We build control cabinets and wire them from the front. We need a four-conductor terminal block for 35 mm rail, because joining four wires now takes two blocks and a link.

1. Join four wires at one potential. Wires and tool both come from the front.
2. Take solid and fine-stranded copper from 0.08 to 2.5 mm² without ferrules, up to 2.4 mm across the conductor and 4.1 mm over the insulation. No retightening in service. A 2.5 mm² wire must stand a 50 N pull.
3. Carry 24 A at 800 V, with 8 kV impulse and 300 A for 1 s, to IEC 60947-7-1: at most 3.2 mV drop at 2.4 A and 45 K rise at 24 A. Keep 8 mm clearance and 10 mm creepage, to the rail and between neighbours.
4. Fit rail TH 35-7.5 (IEC 60715): 35 mm over the lips, lips 1 mm thick, mounting plate 7.5 mm behind the rail's face. No rattle.
5. Forty blocks must fit in 240 mm of rail. Each may reach 85 mm across the rail and stand 32 mm above its face.
6. Fitters carry a 3.5 x 0.5 mm flat screwdriver. It must work the wire connections and also free the block from the rail, with no more than 40 N.
7. Leave provision for bridging neighbours, for markers and for an end plate. Those accessories will be drawn to suit.
8. Hot spots reach 105 °C. Insulation must stop burning by itself, and a closed row must be finger-safe (IP20).
9. Volume is 5,000,000 a year. Aim for a factory cost of 0.30 euro.
10. The maker produces small electrical parts in volume. Its moulds may have one side movement at most, and its final assembly station loads from one side only.

**Design reasoning**

## What the wires and the rail dictate

Forty blocks in 240 mm allow 6 mm each. The thickest wire is 4.1 mm over its insulation, so a 4.2 mm bore with 0.4 mm of plastic on each side gives 5 mm. I take 5 mm, and forty blocks use 200 mm.

Three electrical cases size the metal:

- **24 A continuous.** I hold every copper section at 2.5 mm² or more, the section of the largest wire. Only the grip grooves at the clamps go below it, to 2.25 mm².
- **300 A for 1 s.** That is 120 A/mm² in 2.5 mm². With no heat lost, copper warms by (1.2 x 10⁸)² x 1.75 x 10⁻⁸ / 3.45 x 10⁶, about 73 K, or 83 K once its rising resistance is counted.
- **800 V and 8 kV.** Live metal must stay 10 mm from the rail along any surface, so the conductor sits high and the foot takes the space below it.

Mechanically, the worst case is the 50 N pull on a 2.5 mm² wire.

## Four clamps in 5 mm of rail

| Question | Option | Result |
|---|---|---|
| Arrangement | Two wires side by side | 2 x 4.1 = 8.2 mm of insulation alone, over the 6 mm |
| | Two levels | One level takes 17.8 mm from conductor to top; 10.2 + 2 x 17.8 = 45.8 mm, over the 32 mm |
| | **Four in a line** | 73 mm across the rail, inside 85 mm |
| Clamp | Screw | Needs retightening as the wire settles |
| | Push-in leaf | A limp 0.08 mm² strand cannot push it open |
| | **Cage spring opened by a blade** | The blade opens it even for a limp strand, and it follows the wire's settling |
| Enclosure | Body and cover | Would fit in 6 mm, but is a second moulding to make and join |
| | **One open side** | The next block's back wall closes it |
| Rail latch | Separate metal spring | Another piece to make and load |
| | **Sprung frame moulded in** | No extra piece |

The cost aim settles the last two questions.

A spring reaches 5.5 mm inward and 2.7 mm outward from the back of its contact and needs 2.5 mm to open, about 10.7 mm in all. The clamps on each side therefore stand 11.5 mm apart, with wire entries 13.5 and 25 mm from the middle. The middle is left for a jumper shaft.

## One copper piece under all four wires

The bar is 56.8 mm long and 1 mm thick. Brass has about 28% of copper's conductivity and loses on voltage drop. The longest path is about 72 mm at a mean 2.9 mm², so copper gives 0.0175 x 0.072 / 2.9 = 0.43 mΩ, or 1.0 mV at 2.4 A. Brass would give 3.7 mV before any contact resistance.

At each clamp a side plate folds up from the base's front edge, and a tongue folds back across the block. The wire is pressed on the tongue's outer face. The base is 2.5 mm wide at the plates, 3.2 mm between them and 4.3 mm in the middle, where two 0.8 mm jumper slots leave 2.7 mm. The tongue's tip is 2.5 mm wide and leans inward over the spring, so that a pulled wire cannot lift the spring off.

## A spring that keeps its force in the metal

Polyamide creeps at 105 °C, so the housing must not carry the clamping force. The spring is a loop of 0.35 x 4 mm strip. One leg lies on the tongue's back. The other has a 2.7 mm wide window that passes over the tongue, and the window's edge pulls the wire against the copper.

The blade goes down a slot beside the wire entry and pushes the loop's nose outward, which opens the window. A post inside the loop stops it at about 2.5 mm. Tapered cut-outs on both sides of the bow spread the bending into the legs. The bow is formed 20 degrees too open and then pre-set by one full stroke, so that later strokes should not set it further.

I estimate 25 N on solid and 31 N on stranded 2.5 mm² wire. At a friction coefficient of 0.3, two faces and 25 N hold only 15 N, so the 50 N pull depends on the window's edge biting. That edge must stay sharp. To hold 50 N, two faces at 25 N need a coefficient of 50 / (2 x 25) = 1, which a smooth tongue can't give. Two sharp grooves, 0.2 mm wide and 0.1 mm deep, therefore cross its outer face where the window's edge presses. They are sunk, so they take no room from the 2.4 mm gauge. They leave 2.5 x 0.9 = 2.25 mm² of copper, which 300 A heats 1.23 times as fast as 2.5 mm², but only over 0.2 mm at each groove. Before release a pull test must show the full 50 N.

## Holding the rail without rattle

A rigid hook reaches 1.4 mm behind one lip. On the other side, a frame with two legs about 0.9 mm thick carries a catch that reaches 1.1 mm as moulded. Its slot starts at 0.85 mm, narrower than the 1 mm lip, so the catch rests slightly outward and draws the foot onto the rail. About 0.8 mm of overlap remains. A blade in the frame's pocket levers it free, and a finger stops the catch leg after about 1.4 mm.

## Making five million a year

| Piece | Per block | Material | Process | What it asks of the shape |
|---|---|---|---|---|
| Housing | 1 | PA6 V0 | Injection moulding | 0.5 degree draft; pockets open to a flat side; one slide cores all top openings |
| Current bar | 1 | Copper ETP, tinned | Progressive die | 0.8 mm inside bends; reliefs beside the side plates; grooves coined across the tongues |
| Cage spring | 4 | Stainless spring steel 301 | Punched, then formed on a multi-slide | 1.4 mm bow radius, four times the thickness; bends across the grain; no tumbling |
| End plate | 1 for each row | PA6 V0 | Injection moulding | Flat, with four tapered pegs on one side; no slide |

The block has no bought parts. The rail is a standard galvanised section that belongs to the cabinet; a 5 mm length is drawn with the block to show the fit. The block is drawn as the last of its row, with the end plate on.

## Loading from the open side

1. Squeeze each spring, pass its window over a tongue and let go.
2. Push bar and springs into the housing as one unit, each loop over its post. Eight crush ribs grip the bar by 0.1 mm above and below.
3. Open each clamp once to its stop, then test continuity.
4. On the last block of a row, the fitter presses the end plate's four pegs into their holes.
5. The fitter hooks the block over one lip and swings it down until the catch snaps.
6. Once the row is closed, the fitter screws an end clamp to the rail at each end, one of them against the end plate.

## Check against the brief

| Need | Verdict |
|---|---|
| 1. Four wires, front access | Met: four wire entries and four tool slots, all open to the front |
| 2. Wire range, no retightening | To be tested; the throat is 2.5 mm for a 2.4 mm conductor |
| 2. 50 N pull | To be tested; friction alone is not enough, and if edge and grooves do not add the missing 35 N, the spring must be stiffened |
| 3. 3.2 mV drop | To be tested; the copper takes 1.0 mV, the rest is for two contacts |
| 3. 45 K rise, 300 A, 8 kV | To be tested |
| 3. Clearance and creepage | Met: bar 10.2 mm above the rail in a straight line, against 8 and 10 mm, and grooves lengthen the surface path; 5.6 + 0.6 + 5.6, about 12 mm, round the wall between neighbours |
| 4. Rail | Fit met: 35.2 mm between the recesses for 35 mm over the lips, with 3 mm left to the mounting plate; freedom from rattle to be tested after heat, as the catch creeps, and a loose foot would need more preload |
| 5. Room | Met: 200 mm for forty blocks and 1.5 mm for the end plate, which leaves 38.5 mm for the two end clamps; 73 of 85 mm across, 28 of 32 mm high |
| 6. Screwdriver, 40 N | Slots suit the blade; release estimated at 11 N in moist and 25 N in dry polyamide, to be tested; the force to open a clamp has still to be worked out and measured |
| 7. Accessories | Met: jumper shaft and bar slots, marker clips, peg holes |
| 8. 105 °C, self-extinguishing | V-0 resin, which must be listed for the 0.3 mm walls at the wire mouths; heat to be tested |
| 8. IP20 | Met in a closed row: the widest opening, the jumper shaft, is 9.6 mm wide against a 12 mm finger, and the bar lies 16.8 mm down |
| 9. 0.30 euro | Not costed; material, cycle times and tools must be priced before release; served by one bar for four clamps, a moulded latch and no cover |
| 10. Tooling and loading | Met: one slide, one loading side |

These weak spots stay open:

- The clamp force is modest, and the spring strip must be certified at 1800 MPa yield or it loses its preload.
- A flat 2.8 mm gauge does not pass the 2.7 mm window; the round 2.4 mm gauge should, but the clamp opens only about 2.5 mm, so if it sticks the post must be slimmer. The test house must say whether the round gauge is enough; if not, window and throat must widen.
- Releasing the latch strains its legs by an estimated 3.5%, which needs a test in dry resin. Legs that crack or stay bent must be made longer.
- Rails with square 1.5 mm lips do not fit; the brief's have 1 mm.
- The last block in a row is live on its open side until the end plate is on, as the bar lies only 0.1 mm under the open face. The plate is supplied with the blocks and must be fitted before the row gets power.
- The plate's pegs may creep loose at 105 °C. An end clamp screwed to the rail must therefore stand against the plate, and a second one against the other end of the row, so that only a tool removes the plate. With one clamp, the row could be slid away by hand and the plate pulled off. The clamps must be plastic, because metal at the plate would come within 3.1 + 1.5 = 4.6 mm of the bar. They must come in the same kit as the plate and aren't in the model yet.

design.py (build123d, millimetres) builds the pieces and their assembly, and ends with product, the parts list, where each made piece names the folder of its shop programs. Its other words: bodies: what moves as one, the first standing still; joins: how the copies of a body hold; joints: a tree, each at 0 in the pose drawn; flexible: thin and springy; followers: pushed along until they touch; order: each copy with the way it comes from, and how far; show: about six seconds of the product at work; stands: false if it is held, hung or bolted down; mounted: what a wall, door or bench holds; flexes: a piece that bends as the hinge; bends: pressed aside as the other moves; part_of: the larger machine; limbs: a latch, tab or flap that bends as part of its piece; yearly: how many are made in a year; spec: the ratings, loads, sizes and flows of such a product; turn: leaves its place by turning; tools: tool points with their payload.

FILE: design.py
"""Four-conductor spring-cage terminal block, 2.5 mm2, 24 A, 800 V, on a slice of top-hat rail."""
from build123d import *


# Rail TH 35-7.5, IEC 60715
RAIL_W, RAIL_H, RAIL_TROUGH, RAIL_T, RAIL_R, RAIL_L = 35, 7.5, 27, 1, 0.8, 5

# Housing: x from the middle, y up from the rail's face, z from the back to the open side
PITCH, TOP, SIDE, BELLY, SOLE = 5, 28, 32, 6.6, -4.5
FLOOR, PIER_Y, BRIDGE_LOW, BRIDGE_TOP, SCREEN_TOP = 10.1, 11.3, 16.2, 18.1, 24.2
BACK, DRAFT = 0.6, 0.5  # back wall and mould draft
# DIN foot for rail TH 35, IEC 60715. Hook and catch are ramps, which also take the tapered lips of TH 35-15.
RECESS, NOSE = RAIL_W / 2 + 0.1, RAIL_W / 2 - 1.1
HOOK_SLOT, HOOK_MOUTH = RAIL_T, RAIL_T + 0.6
CATCH_SLOT, CATCH_MOUTH = RAIL_T - 0.15, RAIL_T + 0.35  # the lip holds the catch 0.3 outward, so that the foot grips
TONGUES = (11.7, 23.2)  # the back of each tongue, from the middle
CLAMP_Z = 2.65  # the plane of wires and springs
ENTRY_OUT, MOUTH_D, MOUTH_DEEP = 1.8, 4.4, 0.4
ENTRY_D, FUNNEL_Y, FUNNEL_D = 4.2, 22.4, 4.1  # takes the insulation of 2.5 mm2 wire, 4.1 at most
THROAT_OUT, THROAT_Y, THROAT_D, THROAT_L = 2.25, 19.6, 2.5, 1.1  # passes gauge B2 of IEC 60947-1 beside the tongue
SLOT_NEAR, SLOT_FAR, SLOT_W, SLOT_END = 2.3, 5.9, 3.8, 20.2  # tool slot for a 3.5 x 0.5 blade on a 3.5 shaft
JUMPER_WAY, LEG_WAY = (3.6, 2.5, 2.8), (6.6, 2.5, 1)  # long, deep, wide: an H through the bridge, its widths
GROOVE_DEEP, GROOVE_STEP_DEEP, SHAFT_STEP_DEEP, NOTCH_DEEP, DIMPLE = 2, 2.4, 3.4, 0.5, 0.2
STRUT_T, JAW_T, JAW_SET, PAD_H = 2, 1.2, 0.5, 0.5
PEG_DEEP, PIER_PEG_X, PIER_PEG_Y, PIER_PEG_D, PIER_PEG_DEEP = 1.6, 5.9, 12.9, 1.4, 3
RIB_X, RIB_W, RIB_H, RIB_GRIP, RIB_LEAD = (5.8, 17.9), 0.8, 2.6, 0.1, 0.25  # crush ribs that grip the bar
POST_LEAD, TRACK_H = 0.2, 0.7  # a lead-in for each spring, and a track for the back edge of its tail

# Outlines of the housing. A corner is (x, y) or (x, y, radius).
MARKER_CLIPS = [(29, TOP, 0.2), (29, 27.4, 0.3), (27.9, 26.9, 0.3), (29.9, 25.7, 0.4), (28.3, 24.4), (30.1, 22.6),
                (31.3, 24.3, 0.5), (32.5, 23.1, 0.5), (30.9, 21.9), (32.6, 20.1), (33.7, 21.7, 0.3), (34.3, 19.6, 0.5),
                (35.3, 19.6, 0.5), (35.9, 20.9, 0.3), (36.6, 20.1, 0.2), (SIDE, 15.7, 0.5)]
HOOK = [(SIDE, BELLY, 1), (19.9, BELLY, 0.2), (19.9, 5.4), (20.2, 5.3), (20.2, 3.3), (19.9, 3.1), (19.9, SOLE, 0.7),
        (16.8, SOLE, 0.5), (16.1, -3.1, 1), (16.1, -HOOK_MOUTH, 0.4), (RECESS, -HOOK_SLOT, 0.1), (RECESS, 0.4, 0.3), (NOSE, 0.3), (16, 0)]
UNDERSIDE = [(13.5, 0), (13.5, 0.7), (9.2, 0.7), (9.2, 0), (-9.3, 0), (-15.6, 6.3, 0.6)]
LATCH = [(-RECESS, 0.1, 1), (-RECESS, -CATCH_SLOT, 0.1), (-NOSE, -CATCH_MOUTH, 0.1), (-17.1, -3.1, 2), (-18.3, SOLE, 1),
         (-34.4, SOLE, 1), (-34.9, -2, 3), (-34.9, -0.3, 0.3), (-34.1, -0.3, 0.3), (-33.1, -2.4), (-33.6, -3.4, 0.4),
         (-32.4, -3.5, 0.4), (-31.9, BELLY, 0.5), (-34.7, BELLY, 0.4), (-34.7, 7.6, 0.3), (-SIDE, 8.8, 0.8)]
LATCH_WINDOW = [(-31, BELLY, 0.8), (-31.55, -3.75, 0.5), (-18.3, -3.7, 0.9), (-19.3, -0.7, 2), (-19.3, 0.7, 2), (-17.7, 2.7, 3),
                (-16.6, BELLY, 0.8), (-20.6, BELLY, 0.4), (-20.8, -0.7, 0.8), (-22.5, -0.7, 0.8), (-24.3, BELLY, 0.4)]
FINGER_POCKET = [(-23.5, BELLY), (-22.2, 1.1, 0.2), (-21.6, 1.1, 0.2), (-21.6, BELLY)]
STRUT = [(-16.3, 0, 0.25), (-8.5, 0), (-12.7, 4.4)]
STRUT_WINDOW = [(-13.6, 1.1, 0.25), (-10.9, 1.1, 0.25), (-12.4, 2.9, 0.25)]
JAWS = [[(4.6, 0.3), (9.3, -2.1, 0.4), (10, -0.9), (9.1, 0.3)],
        [(10.1, -1), (10.7, -2.1, 0.4), (11.8, -1.9, 0.3), (12.1, -0.6, 1), (13.3, 0.9), (12.4, 0.9)]]
GROOVE_INNER = [(31.1, 20.7, 0.55), (29.9, 20.7, 0.55), (29.9, 9.2, 0.6), (14.7, 9.2, 0.8), (8.3, 2.8, 0.5)]
GROOVE_OUTER = [(-31.1, 7.6, 0.7), (-15.8, 7.6, 1), (-9.1, 0.9, 0.6), (8.7, 0.9), (9.2, 1.4), (17.4, 1.4, 0.6),
                (17.4, 3.9, 0.6), (15.6, 7.6, 0.1), (31.1, 7.6, 0.9)]
GROOVE_STEP = [(-20.7, 9.2), (-20.7, 7.6), (-15.8, 7.6, 1), (-13.1, 4.9), (-12, 6.5), (-14.7, 9.2, 0.8)]
HOOK_NOTCH = [(15.6, 6.4), (16.2, 5.6), (20.4, 5.6), (20.4, 6.4)]
HOOK_BAND = [(16.2, 5.6), (16.2, 3.2), (20.4, 3.2), (20.4, 5.6)]
PEG = [(27.7, 20.9, 0.4), (29.5, 20.9, 0.4), (29.5, 22.5, 0.8), (27.7, 22.5, 0.8)]
SHAFT_MOUTH = 4.8
SHAFT = [(4.2, BRIDGE_TOP), (4.3, 26.2), (SHAFT_MOUTH, TOP)]
SHAFT_STEP = [(SHAFT_MOUTH, 26.6, 0.3), (SHAFT_MOUTH, TOP)]
FLUTE = [(4.8, BRIDGE_TOP), (5.5, BRIDGE_TOP), (5.5, 23.6, 0.2), (4.8, 23.6, 0.2)]
TROUGH = [(7.7, 3.6, 0.3), (13.3, 9.4, 0.3), (13.3, FLOOR, 0.2)]
END_WALL = [(28.7, FLOOR), (28.7, PIER_Y), (28.4, PIER_Y), (27.3, 17.1, 0.4), (29.2, 16.8), (29.2, 18.6)]
# The tip of the blade seats on the steep foot of a pier or partition, and stays wedged.
PIER = [(5.8, 16.3, 2), (6.9, 14.5, 2), (7.5, PIER_Y, 0.2), (4, PIER_Y, 0.4), (4, BRIDGE_LOW, 0.2)]
PARTITION = [(17, PIER_Y, 0.2), (18.8, PIER_Y, 0.2), (18.3, 14.5, 2), (17, 16.9, 0.5), (15.8, 17.2, 0.4)]
LEDGE = [(4.1, FLOOR), (4.1, 8.2, 0.2), (5.1, 8.2, 0.2), (5.1, 9.2), (7.5, 9.2, 0.2), (7.5, FLOOR)]
PAD = [(2.4, 11.6), (2.4, 13.3, 0.2)]
# A chamber's roof and stop post, from the back of its tongue
ROOF = [(TONGUES[1] - TONGUES[0] - SLOT_FAR, 18.6), (4.2, 18.7), (1.2, 19.2), (1.2, 20.25, 1.8), (-1.15, 21.6), (-1.7, 19.5, 0.2),
        (-SLOT_NEAR, 19.5, 0.2), (-SLOT_NEAR, 23.4, 0.1), (-5.2, 20.6), (-SLOT_FAR, 20.5)]
POST = [(-0.7, 18.1, 0.3), (-3.1, 18.1, 1.2), (-3.1, 16.2, 1), (-2, 15.3, 0.3), (-2.7, 14.4, 1), (-2.7, 12.6, 1),
        (-0.6, 12.6, 1), (-0.7, 15)]
EJECTORS = [(-32.5, 7.7, 1.4), (-15.8, 6.6, 0.8), (-21.7, 0.2, 1.2), (-18.4, -0.1, 1.1), (-14.3, 0.9, 1.1), (-18.5, -3.8, 0.8),
            (-32, -3.9, 0.7), (18.1, -3.1, 1), (31.2, 7.3, 0.6)]  # x, y, diameter
EJECTOR_PAIRS = [(32.6, 18.5, 1.8), (17.4, 14, 0.8), *((x - 1.6, 13.6, 1.2) for x in TONGUES)]

# End plate, in the housing's axes. It closes the last block of a row.
END_T, PEG_GRIP, PEG_LEAD, PEG_SHORT = 1.5, 0.03, 0.05, 0.2  # each peg tapers, and grips at its root
END_PLATE = [(25.5, TOP), (30, 22), (31.5, 19.5), (31.5, 7.2, 0.5), (14.5, 7.2), (9.5, 2)]
END_PEGS = [(PIER_PEG_X, PIER_PEG_Y, PIER_PEG_D, PIER_PEG_DEEP), (28.6, 21.7, 1.6, PEG_DEEP)]  # x, y, width and depth of the hole

# Current bar: x from the middle, y from its back edge, z up from its underside. No section of it is under 2.5 mm2, save 2.25 in the grip grooves.
BAR_Y, BAR_T, BAR_W, BAR_END, BAR_MID = 10.2, 1, 4.3, 28.4, 8.8  # it lies 0.1 under the open face
BAR_R = 0.8  # the least bend of this strip, which narrows the root of each side plate
BAR_BEND = BAR_T + BAR_R
BASE_W, SPAN_W, NOTCH = BAR_W - BAR_BEND, 3.2, 1  # the base at the side plates and between them, and the relief of their bends
PLATE_FOOT, PLATE_HEAD, PLATE_LOW, PLATE_TOP, TONGUE_LOW = 4.8, 3.8, 7.4, 7.8, 2.6
TIP_W, TIP_MID = 2.5, CLAMP_Z - BACK  # it fills the spring's window
TIP_RISE, TIP_LEAN, TIP_L = 1.1, 60, 1
GRIP_Z, GRIP_W, GRIP_DEEP = (8, 8.4), 0.2, 0.1  # grooves that bite the wire, narrower than the spring's edge
JUMPER_L, JUMPER_W, JUMPER_PITCH = 5.4, 0.8, 1.8  # two slots, their width and pitch
TRACK = [(1.3, 16.8), (4.5, 16.4), (4.5, 16.9), (PLATE_HEAD, BAR_Y + PLATE_LOW, 0.3), (BAR_BEND, BAR_Y + PLATE_TOP), (1.3, BAR_Y + PLATE_TOP)]

# Cage spring: x from the back of its tongue, y up from the shoulders of its contact leg, z across
SPRING_T, SPRING_Y, BOW_R, CONTACT_LEG = 0.35, 18.35, 1.4, 5.35
SPRING_W, WINDOW_W, WINDOW_L, NIB_L = 4, 2.7, 4, 0.8
SPRING_PATH = [CONTACT_LEG, (-165, BOW_R), 0.5, (20, 2.8), 2.1, (-111, BOW_R), 0.5, (-25, 12), 1.1]  # bow, back, nose, window leg
RELIEF = [(0.6, 0.4, 0.4), (1.4, 3.2, 0.4)]  # half a cut-out on each side of the bow, which spreads the bending into the legs
# The bow is formed so many degrees more open than it sits, and pre-set at assembly by one stroke to the stop, which leaves 5.
# It then opens 2.5 without further set, and presses with 4 N shut, 9 N on 0.2 mm2, 25 N on solid and 31 N on stranded 2.5 mm2.
FORMED_OPEN = 20
OPEN, TAIL_LIFT = 20, 10  # degrees that the bow closes and the nose opens in that stroke


def mirrored(corners):
    return [(-x, *rest) for x, *rest in reversed(corners)]


def both_sides(corners):
    return corners + mirrored(corners)


def shifted(corners, by):
    return [(x + by, *rest) for x, *rest in corners]


def profile(corners):
    """A face with rounded corners."""
    with BuildSketch() as sketch:
        with BuildLine():
            FilletPolyline([c[:2] for c in corners], radius=[(*c, 0)[2] for c in corners], close=True)
        make_face()
    return sketch.sketch


def prism(corners, z, height):
    """A moulded form that starts at z and narrows by the draft."""
    with BuildPart() as form:
        extrude(profile(corners).moved(Pos(0, 0, z)), height, dir=(0, 0, 1))
        draft(form.faces().filter_by(Axis.Z, reverse=True), Plane.XY.offset(z), DRAFT if height > 0 else -DRAFT)
    return form.part


def middle_line(start, heading, path, thickness):
    """The middle of a bent strip, through straights and bends (angle, inside radius), and the points between them."""
    with BuildLine() as line:
        points, way = [Vector(start)], Vector(1, 0).rotate(Axis.Z, heading)
        for step in path:
            at = points[-1]
            edge = JernArc(at, way, step[1] + thickness / 2, step[0]) if isinstance(step, tuple) else Line(at, at + way * step)
            points, way = [*points, edge @ 1], edge % 1
    return line.line, points


def strip(start, heading, path, thickness):
    """The section of a bent strip."""
    with BuildSketch() as section:
        trace(middle_line(start, heading, path, thickness)[0], thickness)
    return section.sketch


GROOVE = both_sides(GROOVE_INNER) + GROOVE_OUTER  # lengthens the creepage path from the bar to the rail
SPRING_LINE, (SHOULDER, BOW_START, BOW_END, _, _, NOSE_START, NOSE_END, *_) = middle_line((-SPRING_T / 2, 0), -90, SPRING_PATH, SPRING_T)


def housing_body():
    """Outline, hook and latch frame, with what is cored from the back."""
    with BuildPart() as body:
        add(prism(MARKER_CLIPS + HOOK + UNDERSIDE + LATCH + mirrored(MARKER_CLIPS), PITCH, -PITCH))
        add(prism(STRUT, PITCH, -STRUT_T))
        add([prism(LATCH_WINDOW, 0, PITCH), prism(STRUT_WINDOW, PITCH - STRUT_T, STRUT_T)], mode=Mode.SUBTRACT)
        add([prism(pocket, 0, GROOVE_DEEP) for pocket in (GROOVE, FINGER_POCKET, PEG, mirrored(PEG))], mode=Mode.SUBTRACT)
    return body.part


def live_room():
    """The four chambers, the bar's slot, the trough and the jumper's room."""
    inner, outer = (shifted(ROOF, x) for x in TONGUES)
    return prism(both_sides(TROUGH + END_WALL + outer[1:] + inner + PIER), PITCH, BACK - PITCH)


def wire_entry():
    """A bore for the insulation, and a funnel that leads the conductor past the tongue into the window."""
    bore, throat = (ENTRY_OUT, PITCH / 2), (THROAT_OUT, CLAMP_Z)
    rings = [(TOP, bore, MOUTH_D), (TOP - MOUTH_DEEP, bore, ENTRY_D), (FUNNEL_Y, bore, FUNNEL_D),
             (THROAT_Y, throat, THROAT_D + 0.02), (THROAT_Y - THROAT_L, throat, THROAT_D)]
    with BuildPart() as entry:
        for y, centre, d in rings:
            with BuildSketch(Plane.XZ.offset(-y)), Locations(centre):
                Circle(d / 2)
        loft(ruled=True)
    return entry.part


def top_openings():
    """Wire entries, tool slots and the jumper shaft."""
    slot = [(-SLOT_FAR, -SLOT_W / 2), (-SLOT_NEAR, -SLOT_W / 2), (-SLOT_NEAR, SLOT_W / 2), (-SLOT_FAR, SLOT_W / 2)]
    with BuildPart() as openings:
        for x in TONGUES:
            with Locations((x, 0, 0)):
                add(wire_entry())
            with Locations(Location((x, TOP, PITCH / 2), (90, 0, 0))):
                add(prism(slot, 0, TOP - SLOT_END))
        mirror(about=Plane.YZ)
        extrude(profile(both_sides(SHAFT)), PITCH, dir=(0, 0, 1))
        with BuildSketch(Plane.YZ):  # the back wall screens the jumper from the next block
            add(profile([(BRIDGE_TOP, 0), (SCREEN_TOP, 0), (SCREEN_TOP, BACK), (BRIDGE_TOP, BACK + 0.1)]))
        extrude(amount=SHAFT_MOUTH, both=True, mode=Mode.SUBTRACT)
        with BuildSketch(Plane.XY.offset(PITCH)):
            add(profile(both_sides(SHAFT_STEP)))
        extrude(amount=-SHAFT_STEP_DEEP)
        with Locations((0, BRIDGE_TOP, BACK + BAR_W / 2)):
            Box(*JUMPER_WAY, align=(Align.CENTER, Align.MAX, Align.CENTER))
            with Locations((0, 0, JUMPER_PITCH / 2), (0, 0, -JUMPER_PITCH / 2)):
                Box(*LEG_WAY, align=(Align.CENTER, Align.MAX, Align.CENTER))
    return openings.part


def crush_rib():
    """Its chamfer leads the bar in."""
    with BuildPart() as rib:
        Box(RIB_W, RIB_W, RIB_H, align=(Align.CENTER, Align.CENTER, Align.MIN))
        chamfer(rib.edges().group_by(Axis.Z)[-1].filter_by(Axis.X), RIB_LEAD)
    return rib.part


def clamp_fittings():
    """The stop post and the tail's track of each clamp."""
    with BuildPart() as fittings:
        for x in TONGUES:
            add([prism(shifted(POST, x), BACK, PITCH - BACK), prism(shifted(TRACK, x), BACK, TRACK_H)])
        chamfer(fittings.edges().group_by(Axis.Z)[-1], POST_LEAD)
        mirror(about=Plane.YZ)
    return fittings.part


def make_housing():
    pockets = [(GROOVE, GROOVE_DEEP), (GROOVE_STEP, GROOVE_STEP_DEEP), (FINGER_POCKET, GROOVE_DEEP),
               (HOOK_NOTCH, NOTCH_DEEP), (HOOK_BAND, DIMPLE), (FLUTE, DIMPLE), (mirrored(FLUTE), DIMPLE)]
    rib_y = (BAR_Y + RIB_GRIP - RIB_W / 2, BAR_Y + BAR_T - RIB_GRIP + RIB_W / 2)
    with BuildPart() as housing:
        add(housing_body())
        add([live_room(), top_openings()], mode=Mode.SUBTRACT)
        add([prism(side, BACK, PITCH - BACK) for wall in (PARTITION, LEDGE) for side in (wall, mirrored(wall))])
        add(clamp_fittings())
        add([prism(both_sides(PAD), BACK, PAD_H), *(prism(jaw, PITCH - JAW_SET, -JAW_T) for jaw in JAWS)])
        with Locations([(side * x, y, BACK) for side in (1, -1) for x in RIB_X for y in rib_y]):
            add(crush_rib())
        add([prism(pocket, PITCH, -depth) for pocket, depth in pockets], mode=Mode.SUBTRACT)
        # Holes for the pegs of an end plate
        add([prism(peg, PITCH, -PEG_DEEP) for peg in (PEG, mirrored(PEG))], mode=Mode.SUBTRACT)
        with Locations((PIER_PEG_X, PIER_PEG_Y, PITCH), (-PIER_PEG_X, PIER_PEG_Y, PITCH)):
            Hole(PIER_PEG_D / 2, PIER_PEG_DEEP)
        # Marks of the ejector pins
        with BuildSketch(Plane.XY.offset(PITCH)):
            for x, y, d in EJECTORS + both_sides(EJECTOR_PAIRS):
                with Locations((x, y)):
                    Circle(d / 2)
        extrude(amount=-DIMPLE, mode=Mode.SUBTRACT)
    return housing.part


def make_end_plate():
    with BuildPart() as plate:
        add(prism(both_sides(END_PLATE), PITCH, END_T))
        for x, y, d, deep in END_PEGS:
            with Locations((x, y, PITCH), (-x, y, PITCH)):
                Cone(d / 2 - PEG_LEAD, d / 2 + PEG_GRIP, deep - PEG_SHORT, align=(Align.CENTER, Align.CENTER, Align.MAX))
    return plate.part


def bar_front():
    """The base's front edge from the middle outward, as (x, width)."""
    inner, outer = TONGUES
    steps = [(BAR_MID, BAR_W, SPAN_W), (inner + BAR_BEND - NOTCH, SPAN_W, BASE_W),
             (inner + PLATE_FOOT + NOTCH, BASE_W, SPAN_W), (outer + BAR_BEND - NOTCH, SPAN_W, BASE_W)]
    return [(x, width) for x, *widths in steps for width in widths]


def make_current_bar():
    plate = [(BAR_BEND, BAR_BEND), (PLATE_FOOT, BAR_BEND), (PLATE_HEAD, PLATE_LOW), (BAR_BEND, PLATE_TOP)]
    with BuildPart() as bar:
        with BuildSketch():
            add(profile(both_sides([(x, -width) for x, width in bar_front() + [(BAR_END, BASE_W), (BAR_END, 0)]])))
            with Locations((0, -BAR_W / 2)), GridLocations(0, JUMPER_PITCH, 1, 2):
                Rectangle(JUMPER_L, JUMPER_W, mode=Mode.SUBTRACT)
        extrude(amount=BAR_T)
        for x in TONGUES:
            # The side plate folds up from the base, the tongue back from the plate, and its tip leans inward.
            with BuildSketch(Plane.YZ.offset(x + BAR_BEND)):
                add(strip((-BASE_W, BAR_T / 2), 180, [(-90, BAR_R)], BAR_T))
            extrude(amount=PLATE_FOOT - BAR_BEND)
            with BuildSketch(Plane.XZ.offset(BAR_W)):
                add(profile(shifted(plate, x)))
            extrude(amount=-BAR_T)
            with BuildSketch(Plane.XY.offset(TONGUE_LOW)):
                add(strip((x + BAR_T / 2, 0), -90, [BASE_W, (90, BAR_R)], BAR_T))
            extrude(amount=PLATE_TOP - TONGUE_LOW)
            with BuildSketch(Plane.XZ.offset(TIP_MID)):
                add(strip((x + BAR_T / 2, PLATE_TOP), 90, [TIP_RISE, (TIP_LEAN, BAR_R), TIP_L], BAR_T))
            extrude(amount=TIP_W / 2, both=True)
            with Locations(*[(x + BAR_T, -TIP_MID, z) for z in GRIP_Z]):
                Box(2 * GRIP_DEEP, TIP_W, GRIP_W, mode=Mode.SUBTRACT)
        mirror(about=Plane.YZ)
    return bar.part


def make_cage_spring():
    with BuildPart() as spring:
        with BuildSketch():
            add(strip(SHOULDER, -90, SPRING_PATH, SPRING_T))
        extrude(amount=SPRING_W / 2, both=True)
        for root, end in ((BOW_START, SHOULDER), (BOW_END, NOSE_START)):
            with BuildSketch(Plane(root, x_dir=(0, 0, 1), z_dir=Vector(0, 0, 1).cross(end - root))):
                add(profile(both_sides(RELIEF)))
            extrude(amount=2 * SPRING_T, both=True, mode=Mode.SUBTRACT)
        # The tongue's tip stands in the window, whose far edge pulls the wire against it.
        with BuildSketch(Plane.XZ), Locations((BAR_T - WINDOW_L / 2, 0)):
            Rectangle(WINDOW_L, WINDOW_W)
        extrude(amount=-BOW_R, mode=Mode.SUBTRACT)
        # The nib hooks the cage shut, and bears on the back of the tip.
        Box(SPRING_T, NIB_L, TIP_W, align=(Align.MAX, Align.MIN, Align.CENTER))
    return spring.part


def make_rail():
    bend = RAIL_R + RAIL_T
    half = [RAIL_TROUGH / 2 - bend, (90, RAIL_R), RAIL_H - 2 * bend, (-90, RAIL_R), (RAIL_W - RAIL_TROUGH) / 2 - RAIL_R]
    with BuildPart() as rail:
        with BuildSketch(Plane.XZ):
            add(strip((0, RAIL_T / 2), 0, half, RAIL_T))
        extrude(amount=RAIL_L / 2, both=True)
        mirror(about=Plane.YZ)
    return rail.part


CLAMPS = dict(enumerate([(side, x) for side in (-1, 1) for x in TONGUES], 1))
WIRE_Y, BOW = PITCH / 2 - CLAMP_Z, (-SPRING_T - BOW_R, -CONTACT_LEG - BOW_R - SPRING_T / 2)
# What bends in a spring: its box, root and swing
LIMBS = {"contact leg": ([[BOW[0], BAR_Y - SPRING_Y, -WINDOW_W / 2 + 0.05], [SPRING_T, 2 * NIB_L, WINDOW_W / 2 - 0.05]], BOW, OPEN),
         "shoulders": ([[BOW[0], BAR_Y - SPRING_Y, -SPRING_W], [SPRING_T, 0.02, SPRING_W]], BOW, OPEN),
         "tail": ([[NOSE_END.X, -BOW_R, -SPRING_W], [PLATE_FOOT, NIB_L, SPRING_W]], (NOSE_END.X, NOSE_END.Y), TAIL_LIFT)}


def pivot(n, x, y):
    """An axis across spring n, at a place in its own axes."""
    side, tongue = CLAMPS[n]
    return {"at": [side * (tongue + x), WIRE_Y, RAIL_H + SPRING_Y + y], "axis": [0, side, 0]}


if __name__ == "__main__":
    spring = make_cage_spring()
    assembly = Compound(children=[
        Location((0, PITCH / 2, RAIL_H), (90, 0, 0)) * make_housing(),  # Housing-1
        Location((0, PITCH / 2 - BACK, RAIL_H + BAR_Y)) * make_current_bar(),  # Current bar-1
        *[Location((side * x, WIRE_Y, RAIL_H + SPRING_Y), (90, 90 - 90 * side, 0)) * spring for side, x in CLAMPS.values()],  # Cage spring
        Location((0, PITCH / 2, RAIL_H), (90, 0, 0)) * make_end_plate(),  # End plate-1
        Location((0, 0, 0)) * make_rail(),  # Rail-1
    ])

product = {
    "name": "Four-conductor spring-cage terminal block",
    "yearly": 5000000,
    "pieces": {
        "Housing": {"folder": "housing", "material": "PA6 V0", "finish": "#a9b0b2 plastic"},
        "Current bar": {"folder": "current_bar", "material": "copper ETP", "finish": "tin"},  # tinned on its cut edges too
        # 1.4310 +C1900 to EN 10151, tempered, yield 1800 MPa at least
        "Cage spring": {"folder": "cage_spring", "material": "stainless spring steel 301", "finish": "stainless steel", "flexible": True},
        "End plate": {"folder": "end_plate", "material": "PA6 V0", "finish": "#a9b0b2 plastic"},  # one for each row
        "Rail": {"bought": "DIN rail TH 35-7.5 IEC 60715, cut to length", "material": "galvanised steel DX51D", "finish": "zinc steel"},
    },
    # The latch frame bends 1.1 outward on both legs to pass the lip, and comes back 0.8
    "bodies": {"block": ["Housing-1", "Current bar-1", "End plate-1", "Rail-1"], **{f"spring {n}": [f"Cage spring-{n}"] for n in CLAMPS}},
    "joins": [["Current bar-1", "Housing-1", "press"], ["Housing-1", "Rail-1", "snap"], ["End plate-1", "Housing-1", "press"],
              *([f"Cage spring-{n}", "Current bar-1", "snap"] for n in CLAMPS)],  # each pinches its tongue, under the leaning tip
    # The blade closes a spring's bow while the tongue holds the contact leg back, and the tail rides on side plate and track.
    "joints": [{"name": f"clamp {n}", "type": "hinge", "on": "block", "moves": f"spring {n}", "flexes": f"Cage spring-{n}",
                **pivot(n, *BOW), "range": [0, OPEN]} for n in CLAMPS],
    "limbs": [{"name": f"{limb} {n}", "of": f"Cage spring-{n}", "box": box, **pivot(n, *root), "range": [-swing, 0]}
              for limb, (box, root, swing) in LIMBS.items() for n in CLAMPS],
    "followers": [{"joint": f"{limb} {n}", "between": [f"{limb} {n}", "Current bar-1"], "toward": 1} for limb in LIMBS for n in CLAMPS],
    "bends": [[f"contact leg {n}", "Current bar-1"] for n in CLAMPS],
    "order": [{"put": ["Housing-1"]},
              # Each spring is squeezed to pass over its leaning tip, and pre-set once it lies round its post.
              {"group": "insert", "steps": [{"put": ["Current bar-1"]}, *({"put": [f"Cage spring-{n}"], "path": [[-0.6 * side, 0, 1], [0, 0, 12]]}
                                                                          for n, (side, _) in CLAMPS.items())]},
              {"put": ["@insert"], "from": [0, -1, 0], "travel": 8},
              # Only the last block of a row gets the end plate.
              {"put": ["End plate-1"], "from": [0, -1, 0], "travel": 8},
              # The hook goes over one lip, and the latch snaps over the other as the block is swung down.
              {"put": ["Rail-1"], "turn": {"at": [NOSE, 0, RAIL_H], "axis": [0, -1, 0], "angle": 15}, "path": [[-1.5, 0, -0.4], [0, 0, -8]]}],
    "show": [{"move": {f"clamp {n}": angle}, "seconds": 0.75} for n in (2, 1, 3, 4) for angle in (OPEN, 0)],
    "stands": False,
    "mounted": ["Rail-1"],
    "part_of": "row of terminals in a control cabinet",  # the next block or an end plate must cover the live open side
    "spec": {"mates": [["Housing-1", "DIN foot"]],
             "swap": {"pull": [0, 0, 1], "grip": "Housing-1", "release": "latch", "live": False, "tools": True},
             "volts": 800, "amps": 24, "hz": 50, "ka": 0.3, "bil_kv": 8, "watts_lost": 0.8,
             "size": [73, PITCH + END_T, RAIL_H + TOP], "grams": 13},  # with the end plate
}
